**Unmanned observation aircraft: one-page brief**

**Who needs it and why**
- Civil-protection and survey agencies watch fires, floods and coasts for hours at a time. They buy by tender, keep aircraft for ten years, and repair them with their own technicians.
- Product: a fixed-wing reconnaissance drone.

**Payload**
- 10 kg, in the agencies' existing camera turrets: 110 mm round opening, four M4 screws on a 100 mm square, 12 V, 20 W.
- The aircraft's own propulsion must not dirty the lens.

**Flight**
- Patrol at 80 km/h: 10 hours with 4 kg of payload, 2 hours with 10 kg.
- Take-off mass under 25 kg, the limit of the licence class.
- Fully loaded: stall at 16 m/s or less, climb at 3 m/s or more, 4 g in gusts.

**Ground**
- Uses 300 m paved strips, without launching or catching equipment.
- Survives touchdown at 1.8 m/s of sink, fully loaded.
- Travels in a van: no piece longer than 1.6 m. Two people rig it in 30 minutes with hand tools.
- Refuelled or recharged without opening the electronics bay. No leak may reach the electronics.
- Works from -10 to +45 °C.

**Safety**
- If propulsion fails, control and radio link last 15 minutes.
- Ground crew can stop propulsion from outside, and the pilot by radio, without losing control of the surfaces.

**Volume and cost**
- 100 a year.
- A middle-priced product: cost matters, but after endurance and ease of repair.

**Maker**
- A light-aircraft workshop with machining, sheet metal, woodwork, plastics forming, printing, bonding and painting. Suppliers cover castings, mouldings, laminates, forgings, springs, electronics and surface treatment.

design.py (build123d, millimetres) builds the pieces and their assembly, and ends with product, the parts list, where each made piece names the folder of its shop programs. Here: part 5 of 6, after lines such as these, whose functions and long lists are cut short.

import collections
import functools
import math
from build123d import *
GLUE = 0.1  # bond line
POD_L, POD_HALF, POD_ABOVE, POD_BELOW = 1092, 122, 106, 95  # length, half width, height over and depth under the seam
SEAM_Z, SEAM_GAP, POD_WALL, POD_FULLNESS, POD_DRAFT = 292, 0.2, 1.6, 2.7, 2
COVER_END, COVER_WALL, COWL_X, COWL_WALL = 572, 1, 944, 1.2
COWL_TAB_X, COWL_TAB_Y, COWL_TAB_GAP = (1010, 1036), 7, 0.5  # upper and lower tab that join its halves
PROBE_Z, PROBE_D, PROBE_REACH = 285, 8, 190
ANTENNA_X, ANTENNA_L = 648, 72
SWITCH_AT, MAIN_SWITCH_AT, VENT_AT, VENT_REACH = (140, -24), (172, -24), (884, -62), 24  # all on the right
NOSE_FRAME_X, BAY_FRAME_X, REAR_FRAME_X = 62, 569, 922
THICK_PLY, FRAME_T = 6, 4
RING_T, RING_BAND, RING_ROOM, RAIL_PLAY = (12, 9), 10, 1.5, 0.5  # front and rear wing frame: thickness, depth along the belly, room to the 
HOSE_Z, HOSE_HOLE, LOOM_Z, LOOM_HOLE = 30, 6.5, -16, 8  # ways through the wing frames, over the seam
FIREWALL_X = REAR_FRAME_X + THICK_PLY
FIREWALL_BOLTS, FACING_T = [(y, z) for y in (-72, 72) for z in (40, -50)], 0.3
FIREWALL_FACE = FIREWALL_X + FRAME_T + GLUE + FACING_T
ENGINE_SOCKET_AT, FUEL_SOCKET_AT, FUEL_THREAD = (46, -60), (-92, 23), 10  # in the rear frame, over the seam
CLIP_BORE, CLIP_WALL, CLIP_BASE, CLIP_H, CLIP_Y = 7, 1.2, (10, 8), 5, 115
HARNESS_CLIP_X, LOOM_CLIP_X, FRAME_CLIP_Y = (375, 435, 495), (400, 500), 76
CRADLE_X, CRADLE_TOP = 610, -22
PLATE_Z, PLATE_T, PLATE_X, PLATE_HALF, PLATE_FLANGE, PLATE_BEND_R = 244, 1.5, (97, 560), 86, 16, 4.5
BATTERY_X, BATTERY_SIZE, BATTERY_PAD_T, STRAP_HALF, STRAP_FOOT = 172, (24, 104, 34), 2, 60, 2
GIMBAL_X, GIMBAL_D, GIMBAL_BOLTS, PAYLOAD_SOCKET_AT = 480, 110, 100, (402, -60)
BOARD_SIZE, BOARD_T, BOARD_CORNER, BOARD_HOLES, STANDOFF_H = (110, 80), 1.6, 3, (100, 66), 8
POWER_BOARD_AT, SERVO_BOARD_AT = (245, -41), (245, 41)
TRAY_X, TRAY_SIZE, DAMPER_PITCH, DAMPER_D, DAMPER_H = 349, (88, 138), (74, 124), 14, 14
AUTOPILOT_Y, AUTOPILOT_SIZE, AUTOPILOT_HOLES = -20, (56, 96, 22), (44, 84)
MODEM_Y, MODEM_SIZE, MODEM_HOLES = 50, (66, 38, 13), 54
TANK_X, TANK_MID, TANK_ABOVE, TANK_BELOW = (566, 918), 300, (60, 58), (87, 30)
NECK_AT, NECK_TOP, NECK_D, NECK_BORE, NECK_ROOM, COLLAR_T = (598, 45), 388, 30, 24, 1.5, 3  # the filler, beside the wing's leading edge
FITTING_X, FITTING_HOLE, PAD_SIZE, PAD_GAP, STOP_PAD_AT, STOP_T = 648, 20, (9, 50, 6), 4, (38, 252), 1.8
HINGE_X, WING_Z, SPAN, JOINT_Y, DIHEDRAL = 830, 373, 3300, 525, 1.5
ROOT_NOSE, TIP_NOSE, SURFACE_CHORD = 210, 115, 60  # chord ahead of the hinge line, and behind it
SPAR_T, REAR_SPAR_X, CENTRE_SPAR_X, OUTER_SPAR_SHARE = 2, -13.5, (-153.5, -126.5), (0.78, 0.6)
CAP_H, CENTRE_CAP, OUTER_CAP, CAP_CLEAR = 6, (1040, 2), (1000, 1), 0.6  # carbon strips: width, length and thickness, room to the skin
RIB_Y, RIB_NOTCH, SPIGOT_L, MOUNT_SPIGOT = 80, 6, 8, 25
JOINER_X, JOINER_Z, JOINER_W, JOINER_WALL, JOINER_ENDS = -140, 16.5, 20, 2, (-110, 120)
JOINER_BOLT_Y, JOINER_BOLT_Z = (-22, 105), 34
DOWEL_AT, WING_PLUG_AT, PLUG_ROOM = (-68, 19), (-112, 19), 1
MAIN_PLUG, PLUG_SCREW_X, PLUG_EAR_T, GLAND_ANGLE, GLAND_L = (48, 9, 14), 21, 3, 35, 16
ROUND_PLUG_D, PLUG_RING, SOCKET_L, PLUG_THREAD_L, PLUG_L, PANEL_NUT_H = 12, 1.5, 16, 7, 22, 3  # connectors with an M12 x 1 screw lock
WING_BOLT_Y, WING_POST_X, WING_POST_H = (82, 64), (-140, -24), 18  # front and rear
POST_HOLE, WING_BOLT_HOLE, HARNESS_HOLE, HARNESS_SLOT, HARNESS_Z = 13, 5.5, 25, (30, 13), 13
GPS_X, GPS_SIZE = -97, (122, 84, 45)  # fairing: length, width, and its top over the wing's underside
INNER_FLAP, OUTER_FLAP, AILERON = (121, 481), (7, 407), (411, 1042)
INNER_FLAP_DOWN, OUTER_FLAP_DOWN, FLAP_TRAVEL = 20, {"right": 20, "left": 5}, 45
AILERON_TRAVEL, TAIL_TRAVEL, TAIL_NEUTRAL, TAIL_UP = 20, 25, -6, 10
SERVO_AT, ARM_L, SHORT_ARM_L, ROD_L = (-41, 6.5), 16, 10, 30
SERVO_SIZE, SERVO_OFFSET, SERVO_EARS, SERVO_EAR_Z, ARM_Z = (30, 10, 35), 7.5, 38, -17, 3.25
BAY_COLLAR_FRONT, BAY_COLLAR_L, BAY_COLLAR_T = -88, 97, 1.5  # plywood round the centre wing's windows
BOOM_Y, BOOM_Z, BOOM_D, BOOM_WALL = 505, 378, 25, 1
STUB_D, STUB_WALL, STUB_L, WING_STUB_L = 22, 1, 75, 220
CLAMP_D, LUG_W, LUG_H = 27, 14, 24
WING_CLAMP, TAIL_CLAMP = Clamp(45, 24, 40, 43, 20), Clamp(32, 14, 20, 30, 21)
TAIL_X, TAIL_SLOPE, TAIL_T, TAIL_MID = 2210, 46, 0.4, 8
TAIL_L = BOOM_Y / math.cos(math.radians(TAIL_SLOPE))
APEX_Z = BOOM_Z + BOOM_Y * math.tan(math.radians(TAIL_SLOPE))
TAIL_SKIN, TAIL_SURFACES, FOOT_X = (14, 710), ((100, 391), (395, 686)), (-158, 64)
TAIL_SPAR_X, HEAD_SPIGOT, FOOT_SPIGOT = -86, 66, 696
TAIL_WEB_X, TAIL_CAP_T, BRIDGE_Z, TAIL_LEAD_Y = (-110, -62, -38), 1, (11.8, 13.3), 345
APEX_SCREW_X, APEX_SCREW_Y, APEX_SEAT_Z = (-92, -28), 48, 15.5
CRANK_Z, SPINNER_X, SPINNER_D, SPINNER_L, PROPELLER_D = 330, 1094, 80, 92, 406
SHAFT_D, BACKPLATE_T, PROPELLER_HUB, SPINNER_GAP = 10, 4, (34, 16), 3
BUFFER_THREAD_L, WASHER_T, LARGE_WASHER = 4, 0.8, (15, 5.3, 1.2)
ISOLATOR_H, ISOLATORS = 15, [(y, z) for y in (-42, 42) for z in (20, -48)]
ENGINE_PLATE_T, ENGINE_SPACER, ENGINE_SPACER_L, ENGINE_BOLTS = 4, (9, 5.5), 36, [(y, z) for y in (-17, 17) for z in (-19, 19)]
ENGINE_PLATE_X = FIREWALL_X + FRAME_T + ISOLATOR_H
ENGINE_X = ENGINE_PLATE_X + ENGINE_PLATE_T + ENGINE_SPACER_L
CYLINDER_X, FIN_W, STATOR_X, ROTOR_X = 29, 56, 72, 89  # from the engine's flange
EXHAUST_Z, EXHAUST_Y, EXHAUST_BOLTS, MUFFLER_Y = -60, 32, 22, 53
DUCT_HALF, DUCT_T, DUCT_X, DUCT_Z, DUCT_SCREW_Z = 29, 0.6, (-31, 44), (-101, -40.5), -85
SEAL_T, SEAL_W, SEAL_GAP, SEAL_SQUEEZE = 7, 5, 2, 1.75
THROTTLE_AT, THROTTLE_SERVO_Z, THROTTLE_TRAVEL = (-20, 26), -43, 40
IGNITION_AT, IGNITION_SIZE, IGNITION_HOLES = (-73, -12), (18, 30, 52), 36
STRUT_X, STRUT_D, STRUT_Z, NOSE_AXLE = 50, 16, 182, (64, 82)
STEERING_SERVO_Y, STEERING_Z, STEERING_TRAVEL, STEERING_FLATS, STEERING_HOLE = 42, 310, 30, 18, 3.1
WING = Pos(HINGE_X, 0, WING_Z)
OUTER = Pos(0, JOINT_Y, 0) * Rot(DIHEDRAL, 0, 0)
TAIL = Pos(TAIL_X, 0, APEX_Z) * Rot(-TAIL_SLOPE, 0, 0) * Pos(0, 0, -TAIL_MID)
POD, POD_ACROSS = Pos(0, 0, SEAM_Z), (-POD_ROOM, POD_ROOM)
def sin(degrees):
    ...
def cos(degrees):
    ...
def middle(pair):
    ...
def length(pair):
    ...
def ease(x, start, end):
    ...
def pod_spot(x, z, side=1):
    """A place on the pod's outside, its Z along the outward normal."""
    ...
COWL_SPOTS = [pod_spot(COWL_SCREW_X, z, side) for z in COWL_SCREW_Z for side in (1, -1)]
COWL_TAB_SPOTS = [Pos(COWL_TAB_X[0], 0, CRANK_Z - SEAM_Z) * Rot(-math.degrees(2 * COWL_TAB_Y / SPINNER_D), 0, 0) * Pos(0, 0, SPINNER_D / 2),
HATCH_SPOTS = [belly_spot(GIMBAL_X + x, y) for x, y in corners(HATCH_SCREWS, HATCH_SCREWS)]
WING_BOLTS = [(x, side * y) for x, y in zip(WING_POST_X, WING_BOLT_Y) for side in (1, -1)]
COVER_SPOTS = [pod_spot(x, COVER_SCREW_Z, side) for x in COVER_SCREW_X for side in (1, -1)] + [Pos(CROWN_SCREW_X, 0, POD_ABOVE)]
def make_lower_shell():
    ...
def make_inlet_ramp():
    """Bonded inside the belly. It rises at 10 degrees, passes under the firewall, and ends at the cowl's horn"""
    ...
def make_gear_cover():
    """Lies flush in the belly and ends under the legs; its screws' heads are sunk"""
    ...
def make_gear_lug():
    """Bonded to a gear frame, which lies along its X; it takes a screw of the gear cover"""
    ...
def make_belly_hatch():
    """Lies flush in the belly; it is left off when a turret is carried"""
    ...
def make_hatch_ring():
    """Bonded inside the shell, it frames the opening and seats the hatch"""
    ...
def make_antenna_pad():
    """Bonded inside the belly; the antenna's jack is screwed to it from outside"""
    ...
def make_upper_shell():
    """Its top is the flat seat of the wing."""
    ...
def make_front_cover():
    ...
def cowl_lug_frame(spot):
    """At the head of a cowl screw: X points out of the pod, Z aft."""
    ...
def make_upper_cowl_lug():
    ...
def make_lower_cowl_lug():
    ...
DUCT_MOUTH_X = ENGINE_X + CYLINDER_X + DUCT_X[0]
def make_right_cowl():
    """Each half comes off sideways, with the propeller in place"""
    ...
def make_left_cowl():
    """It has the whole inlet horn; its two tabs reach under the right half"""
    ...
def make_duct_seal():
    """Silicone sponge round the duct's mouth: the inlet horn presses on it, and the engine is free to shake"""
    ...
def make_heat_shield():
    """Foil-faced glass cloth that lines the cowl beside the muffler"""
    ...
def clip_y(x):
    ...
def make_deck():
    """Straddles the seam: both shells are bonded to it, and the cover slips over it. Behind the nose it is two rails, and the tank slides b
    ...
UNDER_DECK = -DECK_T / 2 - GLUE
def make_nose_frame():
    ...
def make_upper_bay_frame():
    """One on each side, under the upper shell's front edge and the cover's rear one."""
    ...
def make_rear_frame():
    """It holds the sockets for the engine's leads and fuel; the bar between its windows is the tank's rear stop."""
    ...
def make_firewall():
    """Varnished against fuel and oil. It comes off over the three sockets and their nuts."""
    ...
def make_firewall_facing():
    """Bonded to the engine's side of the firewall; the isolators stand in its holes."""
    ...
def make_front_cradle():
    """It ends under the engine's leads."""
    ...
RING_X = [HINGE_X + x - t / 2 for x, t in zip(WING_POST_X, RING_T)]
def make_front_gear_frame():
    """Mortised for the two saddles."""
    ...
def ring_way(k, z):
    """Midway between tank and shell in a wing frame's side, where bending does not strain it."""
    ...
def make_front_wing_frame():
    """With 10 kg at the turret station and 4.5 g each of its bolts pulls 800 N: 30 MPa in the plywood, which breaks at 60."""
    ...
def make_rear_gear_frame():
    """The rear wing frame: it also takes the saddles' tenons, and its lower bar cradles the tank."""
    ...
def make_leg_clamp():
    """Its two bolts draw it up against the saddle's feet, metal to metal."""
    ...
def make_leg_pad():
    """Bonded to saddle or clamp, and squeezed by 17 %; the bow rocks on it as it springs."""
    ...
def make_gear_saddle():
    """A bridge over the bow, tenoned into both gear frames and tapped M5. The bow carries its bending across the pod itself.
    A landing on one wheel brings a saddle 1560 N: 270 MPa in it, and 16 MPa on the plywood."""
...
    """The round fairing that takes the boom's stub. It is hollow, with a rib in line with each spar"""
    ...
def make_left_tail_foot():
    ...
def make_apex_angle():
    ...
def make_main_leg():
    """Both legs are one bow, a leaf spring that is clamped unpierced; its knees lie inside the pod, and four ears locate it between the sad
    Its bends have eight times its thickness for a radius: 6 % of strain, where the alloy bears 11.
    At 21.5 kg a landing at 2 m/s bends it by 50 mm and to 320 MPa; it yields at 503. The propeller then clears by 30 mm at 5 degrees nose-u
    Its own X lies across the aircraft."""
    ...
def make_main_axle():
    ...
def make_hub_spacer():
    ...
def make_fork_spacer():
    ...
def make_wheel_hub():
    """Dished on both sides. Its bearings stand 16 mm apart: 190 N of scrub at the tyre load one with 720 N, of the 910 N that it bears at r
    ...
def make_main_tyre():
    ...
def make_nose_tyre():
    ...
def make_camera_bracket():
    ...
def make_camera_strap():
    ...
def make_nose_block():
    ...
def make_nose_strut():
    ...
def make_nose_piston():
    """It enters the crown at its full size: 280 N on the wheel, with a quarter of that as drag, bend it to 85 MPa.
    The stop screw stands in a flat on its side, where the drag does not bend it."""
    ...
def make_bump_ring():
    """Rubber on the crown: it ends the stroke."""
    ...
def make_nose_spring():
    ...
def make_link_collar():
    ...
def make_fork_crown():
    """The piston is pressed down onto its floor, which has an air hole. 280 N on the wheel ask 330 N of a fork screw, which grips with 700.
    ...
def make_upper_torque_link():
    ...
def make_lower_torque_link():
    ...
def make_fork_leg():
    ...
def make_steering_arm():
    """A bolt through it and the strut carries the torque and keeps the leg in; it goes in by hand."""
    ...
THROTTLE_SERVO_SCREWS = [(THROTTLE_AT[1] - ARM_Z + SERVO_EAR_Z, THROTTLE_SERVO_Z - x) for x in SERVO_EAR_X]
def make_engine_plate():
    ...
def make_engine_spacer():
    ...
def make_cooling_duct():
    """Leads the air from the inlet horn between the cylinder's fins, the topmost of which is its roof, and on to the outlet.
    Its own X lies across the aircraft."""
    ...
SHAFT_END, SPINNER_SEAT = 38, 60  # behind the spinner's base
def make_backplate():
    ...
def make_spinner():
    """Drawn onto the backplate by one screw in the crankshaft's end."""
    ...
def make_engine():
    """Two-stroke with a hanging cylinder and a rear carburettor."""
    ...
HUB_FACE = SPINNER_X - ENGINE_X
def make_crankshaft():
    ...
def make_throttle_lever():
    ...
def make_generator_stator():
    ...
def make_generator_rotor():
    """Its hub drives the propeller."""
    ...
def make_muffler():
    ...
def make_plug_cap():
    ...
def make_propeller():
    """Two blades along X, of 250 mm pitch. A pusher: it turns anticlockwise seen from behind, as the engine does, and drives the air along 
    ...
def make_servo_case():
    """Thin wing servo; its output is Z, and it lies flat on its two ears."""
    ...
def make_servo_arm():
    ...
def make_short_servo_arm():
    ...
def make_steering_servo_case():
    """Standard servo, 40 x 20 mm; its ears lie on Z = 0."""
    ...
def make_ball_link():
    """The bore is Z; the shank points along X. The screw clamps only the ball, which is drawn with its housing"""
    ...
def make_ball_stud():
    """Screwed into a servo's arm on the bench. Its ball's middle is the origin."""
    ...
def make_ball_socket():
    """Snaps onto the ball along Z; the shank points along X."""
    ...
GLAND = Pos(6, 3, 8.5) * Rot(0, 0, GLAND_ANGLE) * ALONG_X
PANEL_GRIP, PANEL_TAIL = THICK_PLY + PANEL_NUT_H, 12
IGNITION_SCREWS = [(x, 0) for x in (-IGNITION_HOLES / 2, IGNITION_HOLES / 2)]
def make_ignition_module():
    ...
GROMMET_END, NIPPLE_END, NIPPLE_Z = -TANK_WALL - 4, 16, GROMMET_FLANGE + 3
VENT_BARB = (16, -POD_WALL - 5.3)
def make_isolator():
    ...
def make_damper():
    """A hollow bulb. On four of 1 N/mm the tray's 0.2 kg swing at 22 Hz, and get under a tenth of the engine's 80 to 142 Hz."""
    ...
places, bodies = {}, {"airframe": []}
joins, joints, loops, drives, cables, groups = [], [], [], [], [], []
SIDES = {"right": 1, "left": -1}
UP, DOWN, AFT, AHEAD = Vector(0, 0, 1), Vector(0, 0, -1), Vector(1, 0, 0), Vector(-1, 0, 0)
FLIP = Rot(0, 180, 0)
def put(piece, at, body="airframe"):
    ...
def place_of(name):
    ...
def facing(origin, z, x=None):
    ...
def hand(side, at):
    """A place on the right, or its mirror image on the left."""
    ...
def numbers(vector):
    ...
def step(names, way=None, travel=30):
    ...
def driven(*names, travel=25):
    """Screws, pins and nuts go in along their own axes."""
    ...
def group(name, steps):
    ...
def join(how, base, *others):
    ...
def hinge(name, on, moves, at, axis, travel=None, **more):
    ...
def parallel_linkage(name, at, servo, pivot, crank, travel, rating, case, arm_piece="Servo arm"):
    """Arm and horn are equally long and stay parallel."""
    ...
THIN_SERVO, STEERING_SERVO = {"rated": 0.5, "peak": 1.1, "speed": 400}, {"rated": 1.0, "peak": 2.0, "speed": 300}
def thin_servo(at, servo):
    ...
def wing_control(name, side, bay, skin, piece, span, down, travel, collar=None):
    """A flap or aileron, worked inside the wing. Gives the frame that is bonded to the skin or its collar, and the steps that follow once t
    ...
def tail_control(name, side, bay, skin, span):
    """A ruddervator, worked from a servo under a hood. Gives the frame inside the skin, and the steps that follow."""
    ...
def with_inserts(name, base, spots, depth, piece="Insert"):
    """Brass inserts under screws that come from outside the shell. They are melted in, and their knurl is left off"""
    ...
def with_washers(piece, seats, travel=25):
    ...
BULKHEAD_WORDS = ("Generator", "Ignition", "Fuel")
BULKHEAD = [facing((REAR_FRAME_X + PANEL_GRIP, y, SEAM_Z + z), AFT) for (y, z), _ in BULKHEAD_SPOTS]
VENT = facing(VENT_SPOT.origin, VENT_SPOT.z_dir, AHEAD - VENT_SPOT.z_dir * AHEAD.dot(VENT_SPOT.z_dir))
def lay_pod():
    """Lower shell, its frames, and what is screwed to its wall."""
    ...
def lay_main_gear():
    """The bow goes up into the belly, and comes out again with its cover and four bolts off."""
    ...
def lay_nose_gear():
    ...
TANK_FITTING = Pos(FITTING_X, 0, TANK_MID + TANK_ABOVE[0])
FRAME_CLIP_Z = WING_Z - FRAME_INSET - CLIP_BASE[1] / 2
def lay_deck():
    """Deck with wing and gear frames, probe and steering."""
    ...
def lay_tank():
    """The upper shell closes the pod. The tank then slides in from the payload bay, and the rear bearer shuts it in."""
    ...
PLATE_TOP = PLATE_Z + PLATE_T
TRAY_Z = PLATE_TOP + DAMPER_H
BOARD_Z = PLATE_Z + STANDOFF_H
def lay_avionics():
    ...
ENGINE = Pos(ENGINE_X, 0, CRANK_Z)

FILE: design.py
def lay_power_module():
    crank, right = facing(ENGINE.position, AFT, UP), Vector(0, 1, 0)
    plate_face = ENGINE_PLATE_X + ENGINE_PLATE_T
    throttle = ENGINE * facing((*THROTTLE_AT, 0), AFT, UP)
    case, shaft, lever = put("Engine", ENGINE), put("Crankshaft", crank, "propeller"), put("Throttle lever", throttle * facing((0, 0, 0), (0, -1, 0), UP), "throttle")
    stator, rotor, cap = put("Generator stator", crank), put("Generator rotor", crank, "propeller"), put("Plug cap", ENGINE * Pos(CYLINDER_X, 0, 0))
    join("press", case, stator, cap)  # the stator comes fitted to the crankcase, and the cap clips onto the spark plug
    hinge("propeller", "airframe", "propeller", ENGINE.position, AHEAD)  # the axis is the thrust; it runs left-handed about it
    hinge("throttle", "airframe", "throttle", throttle.position, -right, (-THROTTLE_TRAVEL, THROTTLE_TRAVEL))
    drives.append({"joint": "propeller", "by": [case, shaft], "rated": 2.1, "peak": 2.5, "speed": 8500 * 6})
    servo = (THROTTLE_SERVO_Z, plate_face + SERVO_AT[1] - ENGINE_X - THROTTLE_AT[0])
    drive, lever_screw = parallel_linkage("throttle", lambda local: throttle * local, servo, (0, 0), (0, ARM_L), (-THROTTLE_TRAVEL, THROTTLE_TRAVEL), THIN_SERVO, thin_servo(lambda local: throttle * local, servo))
    ears = [facing((plate_face, y, CRANK_Z + z), AFT) for y, z in THROTTLE_SERVO_SCREWS]
    plate = group("engine plate", [step(put("Engine plate", Pos(ENGINE_PLATE_X, 0, CRANK_Z))), *driven(*(put("Servo spacer", ear) for ear in ears)),
                                   step(group("throttle drive", drive), AFT), *driven(*(put("Throttle servo screw", ear * Pos(0, 0, SERVO_AT[1] + 1)) for ear in ears))])
    duct = put("Cooling duct", ENGINE * Pos(CYLINDER_X, 0, 0) * Rot(0, 0, 90))
    seal = put("Duct seal", Pos(DUCT_MOUTH_X - SEAL_GAP + 0.2 - SEAL_SQUEEZE, 0, CRANK_Z + middle(DUCT_Z) - DUCT_T / 4))
    join("glue", duct, seal)  # with silicone adhesive
    engine = group("engine", [
        step([case, shaft, lever]), step([stator, rotor], AFT, 90), step(duct, DOWN, 80), step(seal, AHEAD, 10),
        *driven(*(put("Board screw", ENGINE * facing((CYLINDER_X, side * (DUCT_HALF + DUCT_T), DUCT_SCREW_Z), right * side)) for side in (1, -1))), step(cap, DOWN),
        step([put("Engine spacer", facing((plate_face, y, CRANK_Z + z), AFT)) for y, z in ENGINE_BOLTS], AHEAD, 60), step(plate, AHEAD, 60),
        *driven(*(put("Engine bolt", facing((ENGINE_PLATE_X, y, CRANK_Z + z), AHEAD)) for y, z in ENGINE_BOLTS), lever_screw, travel=55)])
    behind = FIREWALL_X + FRAME_T
    ignition = facing((FIREWALL_FACE, IGNITION_AT[0], SEAM_Z + IGNITION_AT[1]), AFT, UP)
    firewall, face = put("Firewall", POD * Pos(FIREWALL_X, 0, 0)), put("Firewall facing", POD * Pos(behind + GLUE, 0, 0))
    lugs = [put("Upper cowl lug" if spot.position.Z > 0 else "Lower cowl lug", POD * cowl_lug_frame(spot)) for spot in COWL_SPOTS]
    join("glue", firewall, face)
    join("glue", face, *lugs)
    lugs = [with_inserts(f"cowl lug {k + 1}", lug, [POD * spot], COWL_WALL + 0.3, "Cowl insert") for k, (lug, spot) in enumerate(zip(lugs, COWL_SPOTS))]
    module = group("power module", [
        step(firewall), step(face, AFT), *(step(lug, AFT) for lug in lugs), *driven(put("Ignition module", ignition), *(put("Isolator", facing((behind, y, CRANK_Z + z), AFT)) for y, z in ISOLATORS)),
        *driven(*(put("Short screw", ignition * Pos(x, 0, FIREWALL_X - FIREWALL_FACE) * FLIP) for x, _ in IGNITION_SCREWS)), *with_washers("Isolator screw", [facing((FIREWALL_X, y, CRANK_Z + z), AHEAD) for y, z in ISOLATORS]),
        step(engine, AFT), *with_washers("Isolator screw", [facing((plate_face, y, CRANK_Z + z), AFT) for y, z in ISOLATORS], 12), step(put("Muffler", ENGINE), right),
        *driven(*(put("Muffler bolt", ENGINE * facing((CYLINDER_X + side * EXHAUST_BOLTS / 2, EXHAUST_Y + 32, EXHAUST_Z), right)) for side in (1, -1)), travel=50)])
    base = crank * Pos(0, 0, HUB_FACE)
    stack = [("Backplate", 0), ("Propeller", BACKPLATE_T), ("Propeller washer", BACKPLATE_T + PROPELLER_HUB[1]), ("Propeller nut", BACKPLATE_T + PROPELLER_HUB[1] + 2),
             ("Propeller lock nut", BACKPLATE_T + PROPELLER_HUB[1] + 2 + 8.4), ("Spinner", 0), ("Spinner screw", SPINNER_SEAT)]
    cowl, shield = put("Right cowl", POD), put("Heat shield", POD)
    join("glue", cowl, shield)
    left_half = with_inserts("left cowl", put("Left cowl", POD), [POD * spot for spot in COWL_TAB_SPOTS], COWL_WALL + COWL_TAB_GAP, "Cowl insert")
    seats = [facing((FIREWALL_FACE, y, SEAM_Z + z), AFT) for y, z in FIREWALL_BOLTS]
    return [step(module, AFT), *driven(*(put("Large washer", seat) for seat in seats), travel=10), *driven(*(put("Firewall bolt", seat * Pos(0, 0, LARGE_WASHER[2])) for seat in seats), travel=15),
            *driven(*(put(f"{word} plug", at) for word, at in zip(BULKHEAD_WORDS, BULKHEAD)), travel=10),
            *(step(put(piece, base * Pos(0, 0, z), "propeller"), AFT, 70) for piece, z in stack),
            step(left_half, -right, 120), step(group("right cowl", [step(cowl), step(shield, -right, 60)]), right, 120),
            *driven(*(put("Cowl screw", POD * spot) for spot in COWL_SPOTS + COWL_TAB_SPOTS), travel=12)]


def flap_travel(down):
    return -down, FLAP_TRAVEL - down


FAIRING_PLUG = facing((COVER_END + 0.3, 0, WING_Z + FAIRING_PLUG_Z), AHEAD, (0, 1, 0))
WING_PLUG = WING * OUTER * facing((WING_PLUG_AT[0], 0, WING_PLUG_AT[1]), (0, 1, 0), AFT)


def stub_socket(stub, mouth):
    bush, socket = put("Socket bush", mouth * Pos(0, 0, -SOCKET_L)), put("Boom socket", mouth)
    join("glue", bush, stub, socket)
    return driven(bush) + driven(socket)


def along(ends):
    """Where a spar or a web stands between its two ends."""
    return facing((*ends[0], 0), UP, Vector(ends[1]) - Vector(ends[0]))


def lay_centre_wing():
    lower, upper = put("Centre lower skin", WING), put("Centre upper skin", WING)
    spars = [put(f"Centre {which} spar", WING * Pos(x, 0, 0)) for which, x in zip(("front", "main", "rear"), (*CENTRE_SPAR_X, REAR_SPAR_X))]
    ribs = [put("Centre rib", WING * Pos(0, side * RIB_Y, 0)) for side in (1, -1)]
    posts = [put(piece, WING * Pos(x, side * y, 0)) for piece, x, y in zip(("Front wing post", "Rear wing post"), WING_POST_X, WING_BOLT_Y) for side in (1, -1)]
    webs = [put(f"Centre {word} web", hand(side, WING * along(CENTRE_WEBS[word]))) for word in ("front", "middle", "rear", "end") for side in ((1, -1) if word == "end" else (1,))]
    nose_webs = [put("Centre nose web", hand(side, WING * along(CENTRE_WEBS["nose"]))) for side in (1, -1)]
    strips = [put("Centre nose strip", WING * Pos(-ROOT_NOSE, side * middle(CENTRE_STRIP_Y), 0)) for side in (1, -1)]
    floor, roof = put("Lower doubler", WING), put("Upper doubler", WING)
    join("glue", lower, floor, *strips, *nose_webs)
    join("glue", upper, roof, *strips, *nose_webs)
    join("glue", floor, *spars, *ribs, *webs, *posts)
    join("glue", roof, *spars, *ribs, *webs)
    caps = [put("Centre spar cap", WING * seat) for seat in centre_cap_seats()]
    lower_caps, upper_caps = caps[::2], caps[1::2]
    collars = [put("Bay collar", WING * Pos(0, y, DOUBLED)) for _, y in CENTRE_BAYS]
    join("glue", floor, *lower_caps, *collars)
    join("glue", roof, *upper_caps)
    join("glue", spars[0], *posts[:2], *caps[:2])
    join("glue", spars[1], *posts[:2], *ribs, *caps[2:])
    join("glue", spars[2], *posts[2:], *ribs, *collars)
    frames, mounts, later = [], [], []
    for (word, side), collar in zip(SIDES.items(), collars):
        frame, fit = wing_control(f"{word} inner flap", side, WING * Pos(0, middle(INNER_FLAP), 0), lower, "Inner flap", INNER_FLAP, INNER_FLAP_DOWN, flap_travel(INNER_FLAP_DOWN), collar)
        mount = put(f"{word.title()} boom mount", WING)
        foot, mouth = (facing((HINGE_X + x, side * BOOM_Y, BOOM_Z), AFT) for x in STUB_X)
        socket, stub = put("Harness socket", hand(side, WING_PLUG)), put("Wing stub tube", foot)
        join("glue", mount, socket, stub, *spars, *caps, floor, roof, lower, upper)
        frames.append(frame)
        mounts.append(step(group(f"{word} boom mount", [step(mount), *driven(socket), *driven(stub, travel=WING_STUB_L), *stub_socket(stub, mouth)]), Vector(0, side, 0), 120))
        later += fit
    edge, fairing, dome = put("Centre trailing edge", WING), put("Wing fairing", POD), put("GPS fairing", WING)
    socket, antenna = put("Main socket", FAIRING_PLUG), put("GPS antenna", WING * Pos(GPS_X, 0, GPS_SIZE[2] - 2))
    join("glue", upper, fairing, dome)
    join("glue", spars[2], edge)
    join("glue", fairing, socket)
    join("glue", dome, antenna)
    front = group("wing fairing", [step(with_inserts("fairing tongue", fairing, [POD * COVER_SPOTS[-1]], NOSE_LUG_BACK)), *driven(socket)])
    wing = group("centre wing", [step(lower), step([floor, *strips], UP, 40), step(spars, UP, 40), step(lower_caps + collars, UP, 40), step(ribs + posts + frames, UP, 40), step(webs + nose_webs, UP, 40),
                                 step(upper_caps, UP, 40), *mounts, step(roof, UP, 40), step(upper, UP, 40), step(edge, AFT), step(front, UP, 40), step(group("GPS fairing", [step(dome), step(antenna, DOWN)]), UP), *later])
    bolts = [put("Wing bolt", WING * Pos(x, y, WING_POST_H)) for x, y in WING_BOLTS]
    plug, cap = put("Main plug", FAIRING_PLUG), put("Filler cap", Pos(*NECK_AT, NECK_TOP))
    locks = [put("Short screw", FAIRING_PLUG * Pos(side * PLUG_SCREW_X, 0, PLUG_EAR_T)) for side in (1, -1)]
    join("press", "Fuel tank-1", cap)
    return [step(wing, UP, 200), *driven(*bolts, cap, travel=45), *driven(plug, travel=10), *driven(*locks)]


def lay_outer_wing(word, side):
    panel = hand(side, WING * OUTER)
    up, out, title = Plane(panel).z_dir, Plane(panel).y_dir * side, word.title()

    def at(local):
        return hand(side, WING * OUTER * local)
    lower, upper, socket, tip = (put(f"{title} {piece}", panel) for piece in ("lower skin", "upper skin", "joiner socket", "wing tip"))
    nose = put("Outer nose strip", at(Pos(-wing_nose(middle(OUTER_STRIP_Y)), middle(OUTER_STRIP_Y), 0) * Rot(0, 0, -NOSE_SWEEP)))
    rib = put("Root rib", at(Pos(0, ROOT_RIB_END - THICK_PLY / 2, 0)))
    spars = [put(f"Outer {which} spar", at(along(ends))) for which, ends in zip(("front", "main", "rear"), OUTER_SPARS)]
    webs = [put(f"Outer {word} web", at(along(ends))) for word, ends in OUTER_WEBS.items()]
    plug, dowel = put("Harness plug", hand(side, WING_PLUG)), put("Wing dowel", at(facing((DOWEL_AT[0], 8, DOWEL_AT[1]), (0, -1, 0))))
    join("glue", lower, rib, *spars, *webs, nose, socket, tip)
    join("glue", upper, rib, *spars, *webs, nose, socket, tip)
    join("glue", rib, dowel, socket)
    join("glue", socket, *spars[:2])
    caps = []
    for spar, line, way in zip(spars, OUTER_SPARS, (1, -1)):
        beside = along(line) * Pos(2, way * (SPAR_T / 2 + GLUE + OUTER_CAP[1] / 2), 0)
        ends = [(beside * Pos(x, 0, 0)).position for x in (0, OUTER_CAP[0])]
        tops = [spar_top(point.Y, point.X) - CAP_CLEAR - CAP_H / 2 for point in ends]
        slope = math.degrees(math.atan(-length(tops) / OUTER_CAP[0]))
        caps += [put("Outer spar cap", at(beside * seat)) for seat in (Pos(0, 0, INSIDE + CAP_CLEAR + CAP_H / 2), Pos(0, 0, tops[0]) * Rot(0, slope, 0))]
        join("glue", spar, *caps[-2:])
    down = OUTER_FLAP_DOWN[word]
    flap_frame, flap = wing_control(f"{word} outer flap", side, WING * OUTER * Pos(0, middle(OUTER_FLAP), 0), lower, "Outer flap", OUTER_FLAP, down, flap_travel(down))
    aileron_frame, aileron = wing_control(f"{word} aileron", side, WING * OUTER * Pos(0, middle(AILERON), 0), lower, "Aileron", AILERON, 0, (-AILERON_TRAVEL, AILERON_TRAVEL))
    root = group(f"{word} root rib", [step(rib), step(dowel, -out)])
    wing = group(f"{word} wing", [step(lower), step([*spars, flap_frame, aileron_frame, nose], up, 40), step(caps + webs, up, 40), step(root, up, 40), step(socket, up, 40), step(tip, up, 40), step(upper, up, 40), *aileron, *flap])
    centre = at(facing((JOINER_X, 0, JOINER_Z), UP, (0, 1, 0)))
    bar, nuts = put("Joiner", centre), [put("Joiner nut", centre * Pos(y, 0, 0)) for y in JOINER_BOLT_Y]
    join("glue", bar, *nuts)
    bolts = [put("Joiner bolt", at(Pos(JOINER_X, y, JOINER_BOLT_Z))) for y in JOINER_BOLT_Y]
    joiner = group(f"{word} joiner", [step(bar), step(nuts[0], -out, 110), step(nuts[1], out, 40)])
    # The plug is screwed on while the panel stands off, and then lies free in the root rib
    return [step(joiner, out, 120), *driven(bolts[0]), step(plug, out, 10), step(wing, out, 130), *driven(bolts[1])]


def lay_tail():
    steps, clamp_screws = [], []
    angles = [put("Apex angle", Pos(TAIL_X + x, 0, APEX_Z) * Rot(0, 0, 90)) for x in APEX_SCREW_X]
    tail = []
    for k, (word, side) in enumerate(SIDES.items()):
        panel, title = hand(side, TAIL), word.title()
        down = Plane(panel).y_dir * side
        skin, upper, head, foot = (put(f"{title} tail {piece}", panel) for piece in ("lower skin", "skin", "head", "foot"))
        nose = put("Tail nose strip", hand(side, TAIL * Pos(0, middle(TAIL_SKIN), 0)))

        def spanwise(piece, x, local=Location()):
            return put(piece, hand(side, TAIL * facing((x, HEAD_SPIGOT + GLUE, 0), UP, (0, 1, 0)) * local))
        spars = [spanwise("Tail main spar", TAIL_SPAR_X), spanwise("Tail rear spar", REAR_SPAR_X)]
        caps = [spanwise("Tail spar cap", TAIL_SPAR_X, Pos(0, 0, z + way * TAIL_CAP_T / 2) * Rot(90, 0, 0)) for z, way in zip(tail_inside(TAIL_SPAR_X, CAP_H), (1, -1))]
        webs = [spanwise(f"Tail {which} web", x) for which, x in zip(("front", "middle", "rear"), TAIL_WEB_X)]
        stub = put("Stub tube", facing((TAIL_X + FOOT_X[0] + STUB_L - TAIL_CLAMP.stub, side * BOOM_Y, BOOM_Z), AHEAD))
        for face, cap in zip((skin, upper), caps):
            join("glue", face, head, foot, nose, spars[1], cap, *webs)
        join("glue", spars[0], *caps)
        join("glue", foot, stub)
        rear_mouth = place_of(stub) * Pos(0, 0, STUB_L)
        rear_plug, rear_socket = put("Boom plug", rear_mouth), stub_socket(stub, rear_mouth)
        surfaces = [tail_control(f"{word} {which} ruddervator", side, TAIL * Pos(0, middle(span), 0), skin, span) for which, span in zip(("upper", "lower"), TAIL_SURFACES)]
        frames, out = [frame for frame, _ in surfaces], Plane(panel).z_dir
        for frame in frames:
            join("glue", frame, *webs[1:])
        main_spar = group(f"{word} tail spar", [step(spars[0]), step(caps[0], -out), step(caps[1], out)])
        built = group(f"{word} tail", [step(skin), step([nose, spars[1], *frames], out), step(main_spar, out), step(webs, out), step(upper, out), step(head, -down, 100), step(foot, down, 40),
                                       *driven(stub, travel=70), *rear_socket, *driven(rear_plug, travel=10), *(s for _, fit in surfaces for s in fit)])
        screws = driven(*(put("Apex screw", hand(side, TAIL * Pos(x, APEX_SCREW_Y, APEX_SEAT_Z))) for x in APEX_SCREW_X), travel=15)
        tail += [step(built), step(angles, -down, 70), *screws] if k == 0 else [step(built, down, 70), *screws]
        boom = put("Boom", facing((BOOM_X[0], side * BOOM_Y, BOOM_Z), AFT))
        mouths = [facing((BOOM_X[0] - WING_CLAMP.long, side * BOOM_Y, BOOM_Z), AFT, UP), facing((BOOM_X[1] + TAIL_CLAMP.long, side * BOOM_Y, BOOM_Z), AHEAD, UP)]
        clamps = [put(piece, mouth) for piece, mouth in zip(("Boom clamp", "Tail clamp"), mouths)]
        clamp_screws += [put("Clamp screw", mouth * facing((CLAMP_SCREW_X, LUG_W / 2, size.lug / 2), (0, 1, 0))) for mouth, size in zip(mouths, (WING_CLAMP, TAIL_CLAMP))]
        join("glue", boom, *clamps)
        joins.extend([[clamps[0], f"Wing stub tube-{k + 1}", "clamp"], [clamps[1], stub, "clamp"]])
        plug = put("Boom plug", place_of(f"Boom socket-{k + 1}"))
        steps += [step(plug, AFT, 120), step(group(f"{word} boom", [step(boom), step(clamps[0], AHEAD, 50), step(clamps[1], AFT, 50)]), AFT, 80)]
    return steps + [step(group("tail", tail), AFT, 80), *driven(*clamp_screws)]


def lay_cover():
    return [step(put("Front cover", POD), UP, 120), step(put("Belly hatch", POD), DOWN), *driven(*(put("Shell screw", POD * spot) for spot in COVER_SPOTS + HATCH_SPOTS), travel=12)]


COIL_R, COIL_PITCH = 7, 30


def coil(start, end, twist):
    """Spare length: points along a helix that opens from the straight between two places, and closes onto it again."""
    frame, long = Plane(start, x_dir=UP.cross(end - start), z_dir=end - start), (end - start).length

    def point(z):
        radius, angle = COIL_R * ease(min(z, long - z), 0, COIL_PITCH), 360 * z / COIL_PITCH
        return frame.from_local_coords((twist * radius * cos(angle), twist * radius * sin(angle), z))
    count = round(4 * long / COIL_PITCH)
    return [(point(z), (point(z + 0.1) - point(z - 0.1)).normalized()) for z in (long * k / count for k in range(1, count))]


def cable(d, colour, *route, coiled=0):
    """A cable along corner points, each rounded to four times its diameter. Its first straight may be coiled."""
    points = [Vector(p) for p in route]
    ways = [(b - a).normalized() for a, b in zip(points, points[1:])]
    through = [(points[0], ways[0])]
    for corner, u, v in zip(points[1:], ways, ways[1:]):
        back = max(4 * d * math.tan(math.radians(u.get_angle(v)) / 2), 2)
        through += [(corner - u * back, u), (corner + v * back, v)]
    through.append((points[-1], ways[-1]))
    through = [b for a, b in zip([None] + through, through) if a is None or (b[0] - a[0]).dot(b[1]) > 1]
    through[1:1] = coil(through[0][0], through[1][0], coiled) if coiled else []
    cables.append({"d": d, "finish": colour, "through": [["airframe", numbers(p), numbers(way)] for p, way in through]})


# Plugs on the boards, from each board's middle
POWER_PLUGS = {"generator": (-48, 7), "battery": (-48, -16), "servos": (30, 34), "ignition": (49, 21), "payload": (49, 4), "avionics": (49, -18)}
SERVO_PLUGS = {"supply": (0, -34), "autopilot": (0, 35), "wing": (0, 19.5), "steering": (-49, 17), "throttle": (49, 17)}
PLUG_H, SERVO_LEAD = 8, 3.5

def lay_cables():
    def plug(board, spot, rise):
        x, y, z = board[0] + spot[0], board[1] + spot[1], BOARD_Z + BOARD_T + PLUG_H
        return [(x, y, z), (x, y, z + rise)]

    def power(name, rise):
        return plug(POWER_BOARD_AT, POWER_PLUGS[name], rise)

    def servos(name, rise):
        return plug(SERVO_BOARD_AT, SERVO_PLUGS[name], rise)

    def switch_tags(spot):
        return [[(POD * pod_spot(*spot) * Pos(x, 0, -POD_WALL - z)).position for z in (11.3, 26)] for x in (-4, 4)]

    def loom(side, dy=0, dz=0):
        """From the clips under a rail, through both wing frames, to under the tank's tail."""
        under, through = SEAM_Z + UNDER_DECK - CLIP_H, SEAM_Z + LOOM_Z
        way = [*((x, clip_y(x), under) for x in (LOOM_CLIP_X[0] - 30, middle(LOOM_CLIP_X) - 25, BAY_FRAME_X)), *((x, ring_way(k, LOOM_Z), through) for k in (0, 1) for x in (RING_X[k] - 8, RING_X[k] + RING_T[k] + 8)), (846, 84, 246)]
        return [(x, side * (y + dy), z + dz) for x, y, z in way]

    def hose_way(side):
        """From the fitting in the tank's roof, over its shoulder and through both wing frames."""
        roof, through = TANK_FITTING.position.Z + NIPPLE_Z, SEAM_Z + HOSE_Z
        way = [(FITTING_X, NIPPLE_END, roof), (FITTING_X, 52, roof), (FITTING_X, 100, 354), (FITTING_X + 12, ring_way(0, HOSE_Z) + 1, through),
               (RING_X[0] + RING_T[0] + 8, ring_way(0, HOSE_Z), through), (RING_X[1] - 8, ring_way(1, HOSE_Z), through), (RING_X[1] + RING_T[1] + 10, ring_way(1, HOSE_Z), through)]
        return [(x, side * y, z) for x, y, z in way]

    def bulkhead(k, way, dy=0, dz=0):
        """To the back of a socket (-1), or of the plug on it (1)."""
        end = BULKHEAD[k].position + Vector(PLUG_L if way > 0 else -PANEL_GRIP - PANEL_TAIL, dy, dz)
        return [end + AFT * way * 16, end]
    black, red, lead, coax, hose = "black rubber", "red plastic", "orange plastic", "#b08050 plastic", "#2a6fd6 plastic"
    unit_z = TRAY_Z + PLATE_T
    front, top, modem_top = TRAY_X - AUTOPILOT_SIZE[0] / 2, unit_z + AUTOPILOT_SIZE[2], unit_z + MODEM_SIZE[2]
    modem_end, modem_z = TRAY_X + MODEM_SIZE[0] / 2, unit_z + 7
    ignition_x, battery_top = FIREWALL_FACE + IGNITION_SIZE[0], PLATE_TOP + BATTERY_PAD_T + BATTERY_SIZE[2]
    cable(4, red, (BATTERY_X, -28, battery_top), (BATTERY_X, -28, 302), *power("battery", 40)[::-1])
    main_in, main_out = switch_tags(MAIN_SWITCH_AT)
    cable(3, red, (BATTERY_X - 3, 30, battery_top), (BATTERY_X - 3, 30, 302), (BATTERY_X - 4, 76, 302), (BATTERY_X - 4, 76, 275), main_in[0])
    cable(3, red, main_out[0], (BATTERY_X + 4, 76, 275), (BATTERY_X + 8, 70, 330), *((x, y - 4, z) for x, y, z in power("battery", 68)[::-1]))
    cable(4, red, *power("servos", 18), *servos("supply", 18)[::-1])
    cable(3, black, *power("avionics", 13), (front, -59, 274))
    cable(3, black, *servos("autopilot", 28), (300, 10, 289), (306, 10, 274), (front, 10, 274))
    cable(2.5, black, (TRAY_X, 15, top), (TRAY_X, 15, top + 12), (TRAY_X, MODEM_Y, top + 12), (TRAY_X, MODEM_Y, modem_top))
    socket_x, socket_y, socket_z = PAYLOAD_SOCKET_AT[0], PAYLOAD_SOCKET_AT[1], PLATE_TOP + 5
    cable(2.5, red, *power("payload", 34), (310, -100, 295), (socket_x, -100, 295), (socket_x, -100, 268), (socket_x, -80, 268), (socket_x, socket_y - ROUND_PLUG_D / 2, socket_z + 4))
    cable(2.5, black, (modem_end, MODEM_Y - 10, modem_z), (socket_x, MODEM_Y - 10, modem_z), (socket_x, -20, socket_z), (socket_x, socket_y + ROUND_PLUG_D / 2, socket_z))
    cable(SERVO_LEAD, lead, (STRUT_X + 30.3, STEERING_SERVO_Y, 273), (94, STEERING_SERVO_Y, 273), (108, 62, 284), (196, 62, 290), *servos("steering", 14)[::-1][1:])
    cable(2.5, coax, (modem_end, MODEM_Y + 10, modem_z), (400, MODEM_Y + 10, modem_z), (420, 95, 268), (500, 95, 268), (510, 94, 236), (540, 70, 219), (556, 0, 205),
          (CRADLE_X + 10, 0, SEAM_Z + 7.5 - POD_BELOW), (ANTENNA_X - 3, 0, 206.5))
    for y, z, x in ((-2.2, 283, 340), (2.2, 276, 352)):
        cable(3, "clear", (23, y, PROBE_Z), (32, y, PROBE_Z), (42, -38, z - 5), (90, -42, z - 5), (125, -92, z), (x, -92, z), (x, AUTOPILOT_Y - AUTOPILOT_SIZE[1] / 2, z - 4))

    # The wing's harness lies in clips on the right rail and the bay frame, clear of the payload station
    gland, on_rail, on_frame = FAIRING_PLUG * GLAND, SEAM_Z - UNDER_DECK + CLIP_H, BAY_FRAME_X - GLUE - CLIP_H
    cable(7, black, *servos("wing", 62), (312, 104, 322), *((x, clip_y(x), on_rail) for x in (352, middle(HARNESS_CLIP_X[:2]), middle(HARNESS_CLIP_X[1:]), HARNESS_CLIP_X[-1] + 15)), (on_frame - 26, CLIP_Y + 4, 323), (on_frame, 116, 337),
          (on_frame, FRAME_CLIP_Y + 20, FRAME_CLIP_Z), (on_frame, 34, FRAME_CLIP_Z), (gland * Pos(0, 0, GLAND_L)).position)

    # From the bay to the sockets in the rear frame
    switch_in, switch_out = switch_tags(SWITCH_AT)
    cable(4, black, *power("generator", 48), (290, 90, 304), (335, 106, 285), *loom(1, -1.4, -0.3), *bulkhead(0, -1, 0, 1.5))
    cable(2.5, black, (335, 20, top), (335, 20, 302), (340, 96, 298), (346, 109, 282), *loom(1, 1.6, -1.4), *bulkhead(0, -1, 0, -2))
    cable(2.5, red, *power("ignition", 56), (SWITCH_AT[0], 40, 316), (SWITCH_AT[0] - 4, 74, 312), (SWITCH_AT[0] - 4, 74, 276), switch_in[0])
    cable(2.5, red, switch_out[0], (SWITCH_AT[0] + 6, 86, 274), (190, 96, 284), (240, CLIP_Y, 285), *loom(1, 1.4, 1.4), (872, 40, 236), (886, -30, 230), *bulkhead(1, -1, 1.5))
    cable(SERVO_LEAD, lead, *servos("throttle", 40), (316, -90, 302), (335, -106, 285), *loom(-1, 0, -1), *bulkhead(1, -1, -2))
    cable(5, hose, *hose_way(-1), (868, -104, 318), *bulkhead(2, -1, -1))
    cable(4, hose, *hose_way(1), (846, 116, 296), (846, 106, 250), *((VENT * Pos(VENT_BARB[0] + more, 0, VENT_BARB[1])).position for more in (14, 0)))
    cable(5, hose, (FITTING_X, 0, TANK_FITTING.position.Z + GROMMET_END - 4), (FITTING_X, 0, TANK_MID - TANK_BELOW[0] + 8))  # the pickup's weight and filter are left off

    # On the power module, from its three plugs
    throttle_z = CRANK_Z + THROTTLE_SERVO_Z - SERVO_OFFSET
    cable(4, black, *bulkhead(0, 1, 1.5)[::-1], (974, 64, 280), (985, 64, 338), (1035, 40, 340), (1046, 23, 338), (ENGINE_X + STATOR_X, 21, 336))
    cable(2.5, black, *bulkhead(0, 1, -2)[::-1], (972, 58, 280), (985, 56, 344), (1008, 33, 336), (1008, 33, 304), (1008, 22, 304))
    cable(2.5, red, *bulkhead(1, 1, -2)[::-1], (974, -62, 290), (962, -73, 290), (ignition_x, -73, 290))
    cable(SERVO_LEAD, lead, *bulkhead(1, 1, 1.5)[::-1], (972, -48, throttle_z), (957.5, -30, throttle_z), (957.5, -12.25, throttle_z))
    cable(4, black, (ignition_x, -73, 264), (970, -73, 264), (1000, -62, 236), (ENGINE_X + CYLINDER_X, -42, CRANK_Z - 113), (ENGINE_X + CYLINDER_X, -18, CRANK_Z - 113))
    cable(2, black, (ENGINE_X + 62, -5, CRANK_Z + 18), (ENGINE_X + 62, -26, CRANK_Z + 16), (1020, -45, 340), (975, -66, 302), (ignition_x, -66, 302))
    cable(5, hose, bulkhead(2, 1)[1], (973, FUEL_SOCKET_AT[0] + 2, SEAM_Z + FUEL_SOCKET_AT[1]), (973, -48, CRANK_Z), (973, -18, CRANK_Z))

    def wing(*points, side=1, frame=WING):
        return [hand(side, frame * Pos(*p)).position for p in points]
    gps = wing((-200, 0, HARNESS_Z + 5), (GPS_LEAD_AT[0], 0, HARNESS_Z + 5), (*GPS_LEAD_AT, HARNESS_Z + 8), (*GPS_LEAD_AT, 39), (GPS_LEAD_AT[0], 17, 39))
    side_of_unit, under = AUTOPILOT_Y - AUTOPILOT_SIZE[1] / 2, SEAM_Z + UNDER_DECK - CLIP_H + 2
    cable(1.5, coax, (365, side_of_unit, 278), (365, -104, 280), *((x, -clip_y(x), under) for x in (380, middle(LOOM_CLIP_X), 520)), (545, -113, under), (on_frame - 4, -113, 310), (on_frame, -103, FRAME_CLIP_Z - 12),
          (on_frame, -FRAME_CLIP_Y - 10, FRAME_CLIP_Z), (on_frame, -60, FRAME_CLIP_Z), (on_frame - 4, GPS_LEAD_Y, WING_Z + FAIRING_PLUG_Z), (594, GPS_LEAD_Y, WING_Z + FAIRING_PLUG_Z), (608, 0, WING_Z + HARNESS_Z + 5), *gps)
    lead_x, lead_y, z = SERVO_AT[0] - SERVO_OFFSET, ARM_Z + SERVO_SIZE[2], SERVO_AT[1]
    start = FAIRING_PLUG.position.X + MAIN_PLUG[2] - HINGE_X
    plug_x, plug_z = WING_PLUG_AT
    for side in (1, -1):
        def from_socket(y, x, high):
            return [(start, y, FAIRING_PLUG_Z), (start + 8, y, FAIRING_PLUG_Z), (-218, y, HARNESS_Z), (x, y, HARNESS_Z), (x, 80, high)]

        def to_servo(x, horn, high=z):
            return [(x, horn - SERVO_LEAD_Y, high), (lead_x, horn - SERVO_LEAD_Y, high), (lead_x, horn - lead_y, high)]
        cable(3.5, black, *wing(*from_socket(10, -115, 14), (-112, 440, 14), (-112, 480, 8), (-115, BOOM_Y, 7), (STUB_X[0] + 20, BOOM_Y, BOOM_Z - WING_Z), (STUB_X[1] - SOCKET_L, BOOM_Y, BOOM_Z - WING_Z), side=side))
        cable(3.5, black, *wing(*from_socket(6, -111, 17), (plug_x, 440, plug_z), (plug_x, JOINT_Y - SOCKET_L - 0.5, plug_z - 0.4), side=side))
        cable(SERVO_LEAD, lead, *wing(*from_socket(2, -107, 12), *to_servo(-108, middle(INNER_FLAP), z + BAY_COLLAR_T), side=side))
        root = (plug_x, PLUG_L, plug_z - 1.5), (-107.5, 118, 15)
        cable(SERVO_LEAD, lead, *wing(*root, *to_servo(-103, middle(OUTER_FLAP)), side=side, frame=WING * OUTER), coiled=1)
        cable(SERVO_LEAD, lead, *wing(*root, (-81, middle(AILERON) - SERVO_LEAD_Y - 30, z + 2), *to_servo(-80, middle(AILERON)), side=side, frame=WING * OUTER), coiled=-1)
        ends = (HINGE_X + STUB_X[1] + PLUG_L, TAIL_X + FOOT_X[0] - TAIL_CLAMP.stub - PLUG_L)
        cable(3.5, black, *((x, side * BOOM_Y, BOOM_Z) for x in (ends[0], ends[0] + 9 * COIL_PITCH, ends[1])), coiled=1)  # 180 mm to spare, for mating its plugs
        for span, x, high in zip(TAIL_SURFACES, (-24, lead_x), (2.8, -1.5)):
            socket_end = FOOT_X[0] - TAIL_CLAMP.stub + SOCKET_L
            beside = [(x, middle(TAIL_SURFACES[1]) - 30, TAIL_MID + high), (x, TAIL_LEAD_Y + 24, TAIL_MID + 1.5), (lead_x, TAIL_LEAD_Y - 18, TAIL_MID)] if high > 0 else []
            cable(SERVO_LEAD, lead, *wing((socket_end, TAIL_L, TAIL_MID + high), (x, TAIL_L, TAIL_MID + high), *beside, (lead_x, middle(span) + lead_y, z), side=side, frame=TAIL))


order = lay_pod() + lay_nose_gear() + lay_deck() + lay_main_gear() + lay_tank() + lay_avionics() + lay_power_module() + lay_centre_wing() + lay_tail()
order += [s for word, side in SIDES.items() for s in lay_outer_wing(word, side)] + lay_cover()
lay_cables()


def copies(name, piece):
    return [at * piece for at in places[name]]


def made(material, finish, *names):
    return {name: {"folder": name.lower().replace(" ", "_"), "material": material, "finish": finish} for name in names}


def unit(name, material, finish, grams, *threads):
    return {"bought": name, "material": material, "finish": finish, "grams": grams, **({"threads": list(threads)} if threads else {})}


def thread(d, pitch, start, end, male=False):
    return {"male": male, "d": d, "pitch": pitch, "from": list(start), "to": list(end)}


def screw_lock(word, name, material, grams, d, grip):
    """A socket, and the plug that screws onto it."""
    finish, mouth = "black plastic" if "pbt" in material else material, (0, 0, PLUG_THREAD_L)
    return {f"{word} socket": unit(name.format("socket"), material, finish, grams[0], thread(d, 1, mouth, (0, 0, -grip), True)),
            f"{word} plug": unit(name.format("plug"), material, finish, grams[1], thread(d, 1, (0, 0, 0), mouth))}


def base_threads(spots):
    return [thread(3, 0.5, (x, y, 0), (x, y, 5)) for x, y in spots]


def buffer_threads(d, pitch, high):
    return [thread(d, pitch, (0, 0, 0), (0, 0, BUFFER_THREAD_L)), thread(d, pitch, (0, 0, high), (0, 0, high - BUFFER_THREAD_L))]


if __name__ == "__main__":
    assembly = Compound(children=[
        *copies("Lower shell", make_lower_shell()),  # Lower shell
        *copies("Upper shell", make_upper_shell()),  # Upper shell
        *copies("Front cover", make_front_cover()),  # Front cover
        *copies("Centre upper skin", make_centre_upper_skin()),  # Centre upper skin
        *copies("Centre lower skin", make_centre_lower_skin()),  # Centre lower skin
        *copies("Right upper skin", make_right_upper_skin()),  # Right upper skin
        *copies("Left upper skin", make_left_upper_skin()),  # Left upper skin
        *copies("Right lower skin", make_right_lower_skin()),  # Right lower skin
        *copies("Left lower skin", make_left_lower_skin()),  # Left lower skin
        *copies("Inner flap", make_inner_flap()),  # Inner flap
        *copies("Outer flap", make_outer_flap()),  # Outer flap
        *copies("Aileron", make_aileron()),  # Aileron
        *copies("Aileron upper skin", make_aileron_upper_skin()),  # Aileron upper skin
        *copies("Aileron spar", make_aileron_spar()),  # Aileron spar
        *copies("Ruddervator", make_ruddervator()),  # Ruddervator
        *copies("Ruddervator upper skin", make_ruddervator_upper_skin()),  # Ruddervator upper skin
        *copies("Ruddervator spar", make_ruddervator_spar()),  # Ruddervator spar
        *copies("Right tail skin", make_right_tail_skin()),  # Right tail skin
        *copies("Left tail skin", make_left_tail_skin()),  # Left tail skin
        *copies("Right tail lower skin", make_right_tail_lower_skin()),  # Right tail lower skin
        *copies("Left tail lower skin", make_left_tail_lower_skin()),  # Left tail lower skin
        *copies("Centre nose strip", make_centre_nose_strip()),  # Centre nose strip
        *copies("Outer nose strip", make_outer_nose_strip()),  # Outer nose strip
        *copies("Tail nose strip", make_tail_nose_strip()),  # Tail nose strip
        *copies("Wing hatch", make_wing_hatch()),  # Wing hatch
        *copies("Right cowl", make_right_cowl()),  # Right cowl
        *copies("Left cowl", make_left_cowl()),  # Left cowl
        *copies("Belly hatch", make_belly_hatch()),  # Belly hatch
        *copies("Gear cover", make_gear_cover()),  # Gear cover
        *copies("Gear lug", make_gear_lug()),  # Gear lug
        *copies("Inlet ramp", make_inlet_ramp()),  # Inlet ramp
        *copies("Spinner", make_spinner()),  # Spinner
        *copies("Wing fairing", make_wing_fairing()),  # Wing fairing
        *copies("GPS fairing", make_gps_fairing()),  # GPS fairing
        *copies("Centre trailing edge", make_centre_trailing_edge()),  # Centre trailing edge
        *copies("Right boom mount", make_right_boom_mount()),  # Right boom mount
        *copies("Left boom mount", make_left_boom_mount()),  # Left boom mount
        *copies("Right wing tip", make_right_wing_tip()),  # Right wing tip
        *copies("Left wing tip", make_left_wing_tip()),  # Left wing tip
        *copies("Right tail head", make_right_tail_head()),  # Right tail head
        *copies("Left tail head", make_left_tail_head()),  # Left tail head
        *copies("Right tail foot", make_right_tail_foot()),  # Right tail foot
        *copies("Left tail foot", make_left_tail_foot()),  # Left tail foot
        *copies("Servo hatch", make_servo_hatch()),  # Servo hatch
        *copies("Mirrored servo hatch", make_mirrored_servo_hatch()),  # Mirrored servo hatch
        *copies("Flap bracket", make_flap_bracket()),  # Flap bracket
        *copies("End rib", make_end_rib()),  # End rib
        *copies("Nose lug", make_nose_lug()),  # Nose lug
        *copies("Side lug", make_side_lug()),  # Side lug
        *copies("Upper cowl lug", make_upper_cowl_lug()),  # Upper cowl lug
        *copies("Lower cowl lug", make_lower_cowl_lug()),  # Lower cowl lug
        *copies("Probe socket", make_probe_socket()),  # Probe socket
        *copies("Hatch ring", make_hatch_ring()),  # Hatch ring
        *copies("Antenna pad", make_antenna_pad()),  # Antenna pad
        *copies("Front bearer", make_front_bearer()),  # Front bearer
        *copies("Middle bearer", make_middle_bearer()),  # Middle bearer
        *copies("Rear bearer", make_rear_bearer()),  # Rear bearer
        *copies("Bearer spacer", make_bearer_spacer()),  # Bearer spacer
        *copies("Battery strap", make_battery_strap()),  # Battery strap
        *copies("Right joiner socket", make_right_joiner_socket()),  # Right joiner socket
        *copies("Left joiner socket", make_left_joiner_socket()),  # Left joiner socket
        *copies("Front wing post", make_front_wing_post()),  # Front wing post
        *copies("Rear wing post", make_rear_wing_post()),  # Rear wing post
        *copies("Servo frame", make_servo_frame()),  # Servo frame
        *copies("Wing servo frame", make_wing_servo_frame()),  # Wing servo frame
        *copies("Centre servo frame", make_centre_servo_frame()),  # Centre servo frame
        *copies("Socket bush", make_socket_bush()),  # Socket bush
        *copies("Steering arm", make_steering_arm()),  # Steering arm
        *copies("Camera bracket", make_camera_bracket()),  # Camera bracket
        *copies("Camera strap", make_camera_strap()),  # Camera strap
        *copies("Deck", make_deck()),  # Deck
        *copies("Nose frame", make_nose_frame()),  # Nose frame
        *copies("Upper bay frame", make_upper_bay_frame()),  # Upper bay frame
        *copies("Rear frame", make_rear_frame()),  # Rear frame
        *copies("Firewall", make_firewall()),  # Firewall
        *copies("Front cradle", make_front_cradle()),  # Front cradle
        *copies("Front wing frame", make_front_wing_frame()),  # Front wing frame
        *copies("Front gear frame", make_front_gear_frame()),  # Front gear frame
        *copies("Rear gear frame", make_rear_gear_frame()),  # Rear gear frame
        *copies("Centre front spar", make_centre_front_spar()),  # Centre front spar
        *copies("Centre main spar", make_centre_main_spar()),  # Centre main spar
        *copies("Centre rear spar", make_centre_rear_spar()),  # Centre rear spar
        *copies("Centre rib", make_centre_rib()),  # Centre rib
        *copies("Outer front spar", make_outer_front_spar()),  # Outer front spar
        *copies("Outer main spar", make_outer_main_spar()),  # Outer main spar
        *copies("Outer rear spar", make_outer_rear_spar()),  # Outer rear spar
        *copies("Root rib", make_root_rib()),  # Root rib
        *copies("Tail main spar", make_tail_main_spar()),  # Tail main spar
        *copies("Tail rear spar", make_tail_rear_spar()),  # Tail rear spar
        *copies("Centre nose web", make_centre_nose_web()),  # Centre nose web
        *copies("Centre front web", make_centre_front_web()),  # Centre front web
        *copies("Centre middle web", make_centre_middle_web()),  # Centre middle web
        *copies("Centre rear web", make_centre_rear_web()),  # Centre rear web
        *copies("Centre end web", make_centre_end_web()),  # Centre end web
        *copies("Outer nose web", make_outer_nose_web()),  # Outer nose web
        *copies("Outer spar web", make_outer_spar_web()),  # Outer spar web
        *copies("Outer front web", make_outer_front_web()),  # Outer front web
        *copies("Outer middle web", make_outer_middle_web()),  # Outer middle web
        *copies("Outer rear web", make_outer_rear_web()),  # Outer rear web
        *copies("Outer root web", make_outer_root_web()),  # Outer root web
        *copies("Outer flap web", make_outer_flap_web()),  # Outer flap web
        *copies("Outer tip web", make_outer_tip_web()),  # Outer tip web
        *copies("Tail front web", make_tail_front_web()),  # Tail front web
        *copies("Tail middle web", make_tail_middle_web()),  # Tail middle web
        *copies("Tail rear web", make_tail_rear_web()),  # Tail rear web
        *copies("Upper doubler", make_upper_doubler()),  # Upper doubler
        *copies("Lower doubler", make_lower_doubler()),  # Lower doubler
        *copies("Bay collar", make_bay_collar()),  # Bay collar
        *copies("Firewall facing", make_firewall_facing()),  # Firewall facing
        *copies("Ballast slug", make_ballast_slug()),  # Ballast slug
        *copies("Payload plate", make_payload_plate()),  # Payload plate
        *copies("Avionics tray", make_avionics_tray()),  # Avionics tray
        *copies("Engine plate", make_engine_plate()),  # Engine plate
        *copies("Engine spacer", make_engine_spacer()),  # Engine spacer
        *copies("Backplate", make_backplate()),  # Backplate
        *copies("Joiner", make_joiner()),  # Joiner
        *copies("Joiner nut", make_joiner_nut()),  # Joiner nut
        *copies("Stub tube", make_stub_tube()),  # Stub tube
        *copies("Wing stub tube", make_wing_stub_tube()),  # Wing stub tube
        *copies("Horn", make_horn()),  # Horn
        *copies("Aileron horn", make_aileron_horn()),  # Aileron horn
        *copies("Flap horn", make_flap_horn()),  # Flap horn
        *copies("Flap arm", make_flap_arm()),  # Flap arm
        *copies("Wheel hub", make_wheel_hub()),  # Wheel hub
        *copies("Hub spacer", make_hub_spacer()),  # Hub spacer
        *copies("Fork spacer", make_fork_spacer()),  # Fork spacer
        *copies("Nose block", make_nose_block()),  # Nose block
        *copies("Link collar", make_link_collar()),  # Link collar
        *copies("Fork crown", make_fork_crown()),  # Fork crown
        *copies("Fork leg", make_fork_leg()),  # Fork leg
        *copies("Upper torque link", make_upper_torque_link()),  # Upper torque link
        *copies("Lower torque link", make_lower_torque_link()),  # Lower torque link
        *copies("Boom clamp", make_boom_clamp()),  # Boom clamp
        *copies("Tail clamp", make_tail_clamp()),  # Tail clamp
        *copies("Nose strut", make_nose_strut()),  # Nose strut
        *copies("Main leg", make_main_leg()),  # Main leg
        *copies("Gear saddle", make_gear_saddle()),  # Gear saddle
        *copies("Leg clamp", make_leg_clamp()),  # Leg clamp
        *copies("Apex angle", make_apex_angle()),  # Apex angle

        *copies("Cooling duct", make_cooling_duct()),  # Cooling duct
        *copies("Main axle", make_main_axle()),  # Main axle
        *copies("Nose piston", make_nose_piston()),  # Nose piston
        *copies("Nose spring", make_nose_spring()),  # Nose spring
        *copies("Fuel tank", make_fuel_tank()),  # Fuel tank
        *copies("Tank pad", make_tank_pad()),  # Tank pad
        *copies("Battery pad", make_battery_pad()),  # Battery pad
        *copies("Leg pad", make_leg_pad()),  # Leg pad
        *copies("Bump ring", make_bump_ring()),  # Bump ring
        *copies("Neck collar", make_neck_collar()),  # Neck collar
        *copies("Duct seal", make_duct_seal()),  # Duct seal
        *copies("Aileron hinge", make_aileron_hinge()),  # Aileron hinge
        *copies("Tail hinge", make_tail_hinge()),  # Tail hinge
        *copies("Gap film", make_gap_film()),  # Gap film
        *copies("Power board", make_power_board()),  # Power board
        *copies("Servo board", make_servo_board()),  # Servo board
        *copies("Engine", make_engine()),  # Engine
        *copies("Crankshaft", make_crankshaft()),  # Crankshaft
        *copies("Throttle lever", make_throttle_lever()),  # Throttle lever
        *copies("Generator stator", make_generator_stator()),  # Generator stator
        *copies("Generator rotor", make_generator_rotor()),  # Generator rotor
        *copies("Muffler", make_muffler()),  # Muffler
        *copies("Plug cap", make_plug_cap()),  # Plug cap
        *copies("Ignition module", make_ignition_module()),  # Ignition module
        *copies("Propeller", make_propeller()),  # Propeller
        *copies("Isolator", make_isolator()),  # Isolator
        *copies("Damper", make_damper()),  # Damper
        *copies("Servo case", make_servo_case()),  # Servo case
        *copies("Servo arm", make_servo_arm()),  # Servo arm
        *copies("Short servo arm", make_short_servo_arm()),  # Short servo arm
        *copies("Steering servo case", make_steering_servo_case()),  # Steering servo case
        *copies("Steering servo arm", make_servo_arm()),  # Steering servo arm
        *copies("Servo spacer", tube(5, 2.2, SERVO_AT[1] - 1)),  # Servo spacer
        *copies("Ball link", make_ball_link()),  # Ball link
        *copies("Ball stud", make_ball_stud()),  # Ball stud
        *copies("Ball socket", make_ball_socket()),  # Ball socket
        *copies("Boom", make_boom()),  # Boom
        *copies("Centre spar cap", make_centre_spar_cap()),  # Centre spar cap
        *copies("Outer spar cap", make_outer_spar_cap()),  # Outer spar cap
        *copies("Tail spar cap", make_tail_spar_cap()),  # Tail spar cap
        *copies("Inner flap spar", make_inner_flap_spar()),  # Inner flap spar
        *copies("Outer flap spar", make_outer_flap_spar()),  # Outer flap spar
        *copies("Heat shield", make_heat_shield()),  # Heat shield
        *copies("Large washer", tube(*LARGE_WASHER)),  # Large washer
        *copies("Main tyre", make_main_tyre()),  # Main tyre
        *copies("Nose tyre", make_nose_tyre()),  # Nose tyre
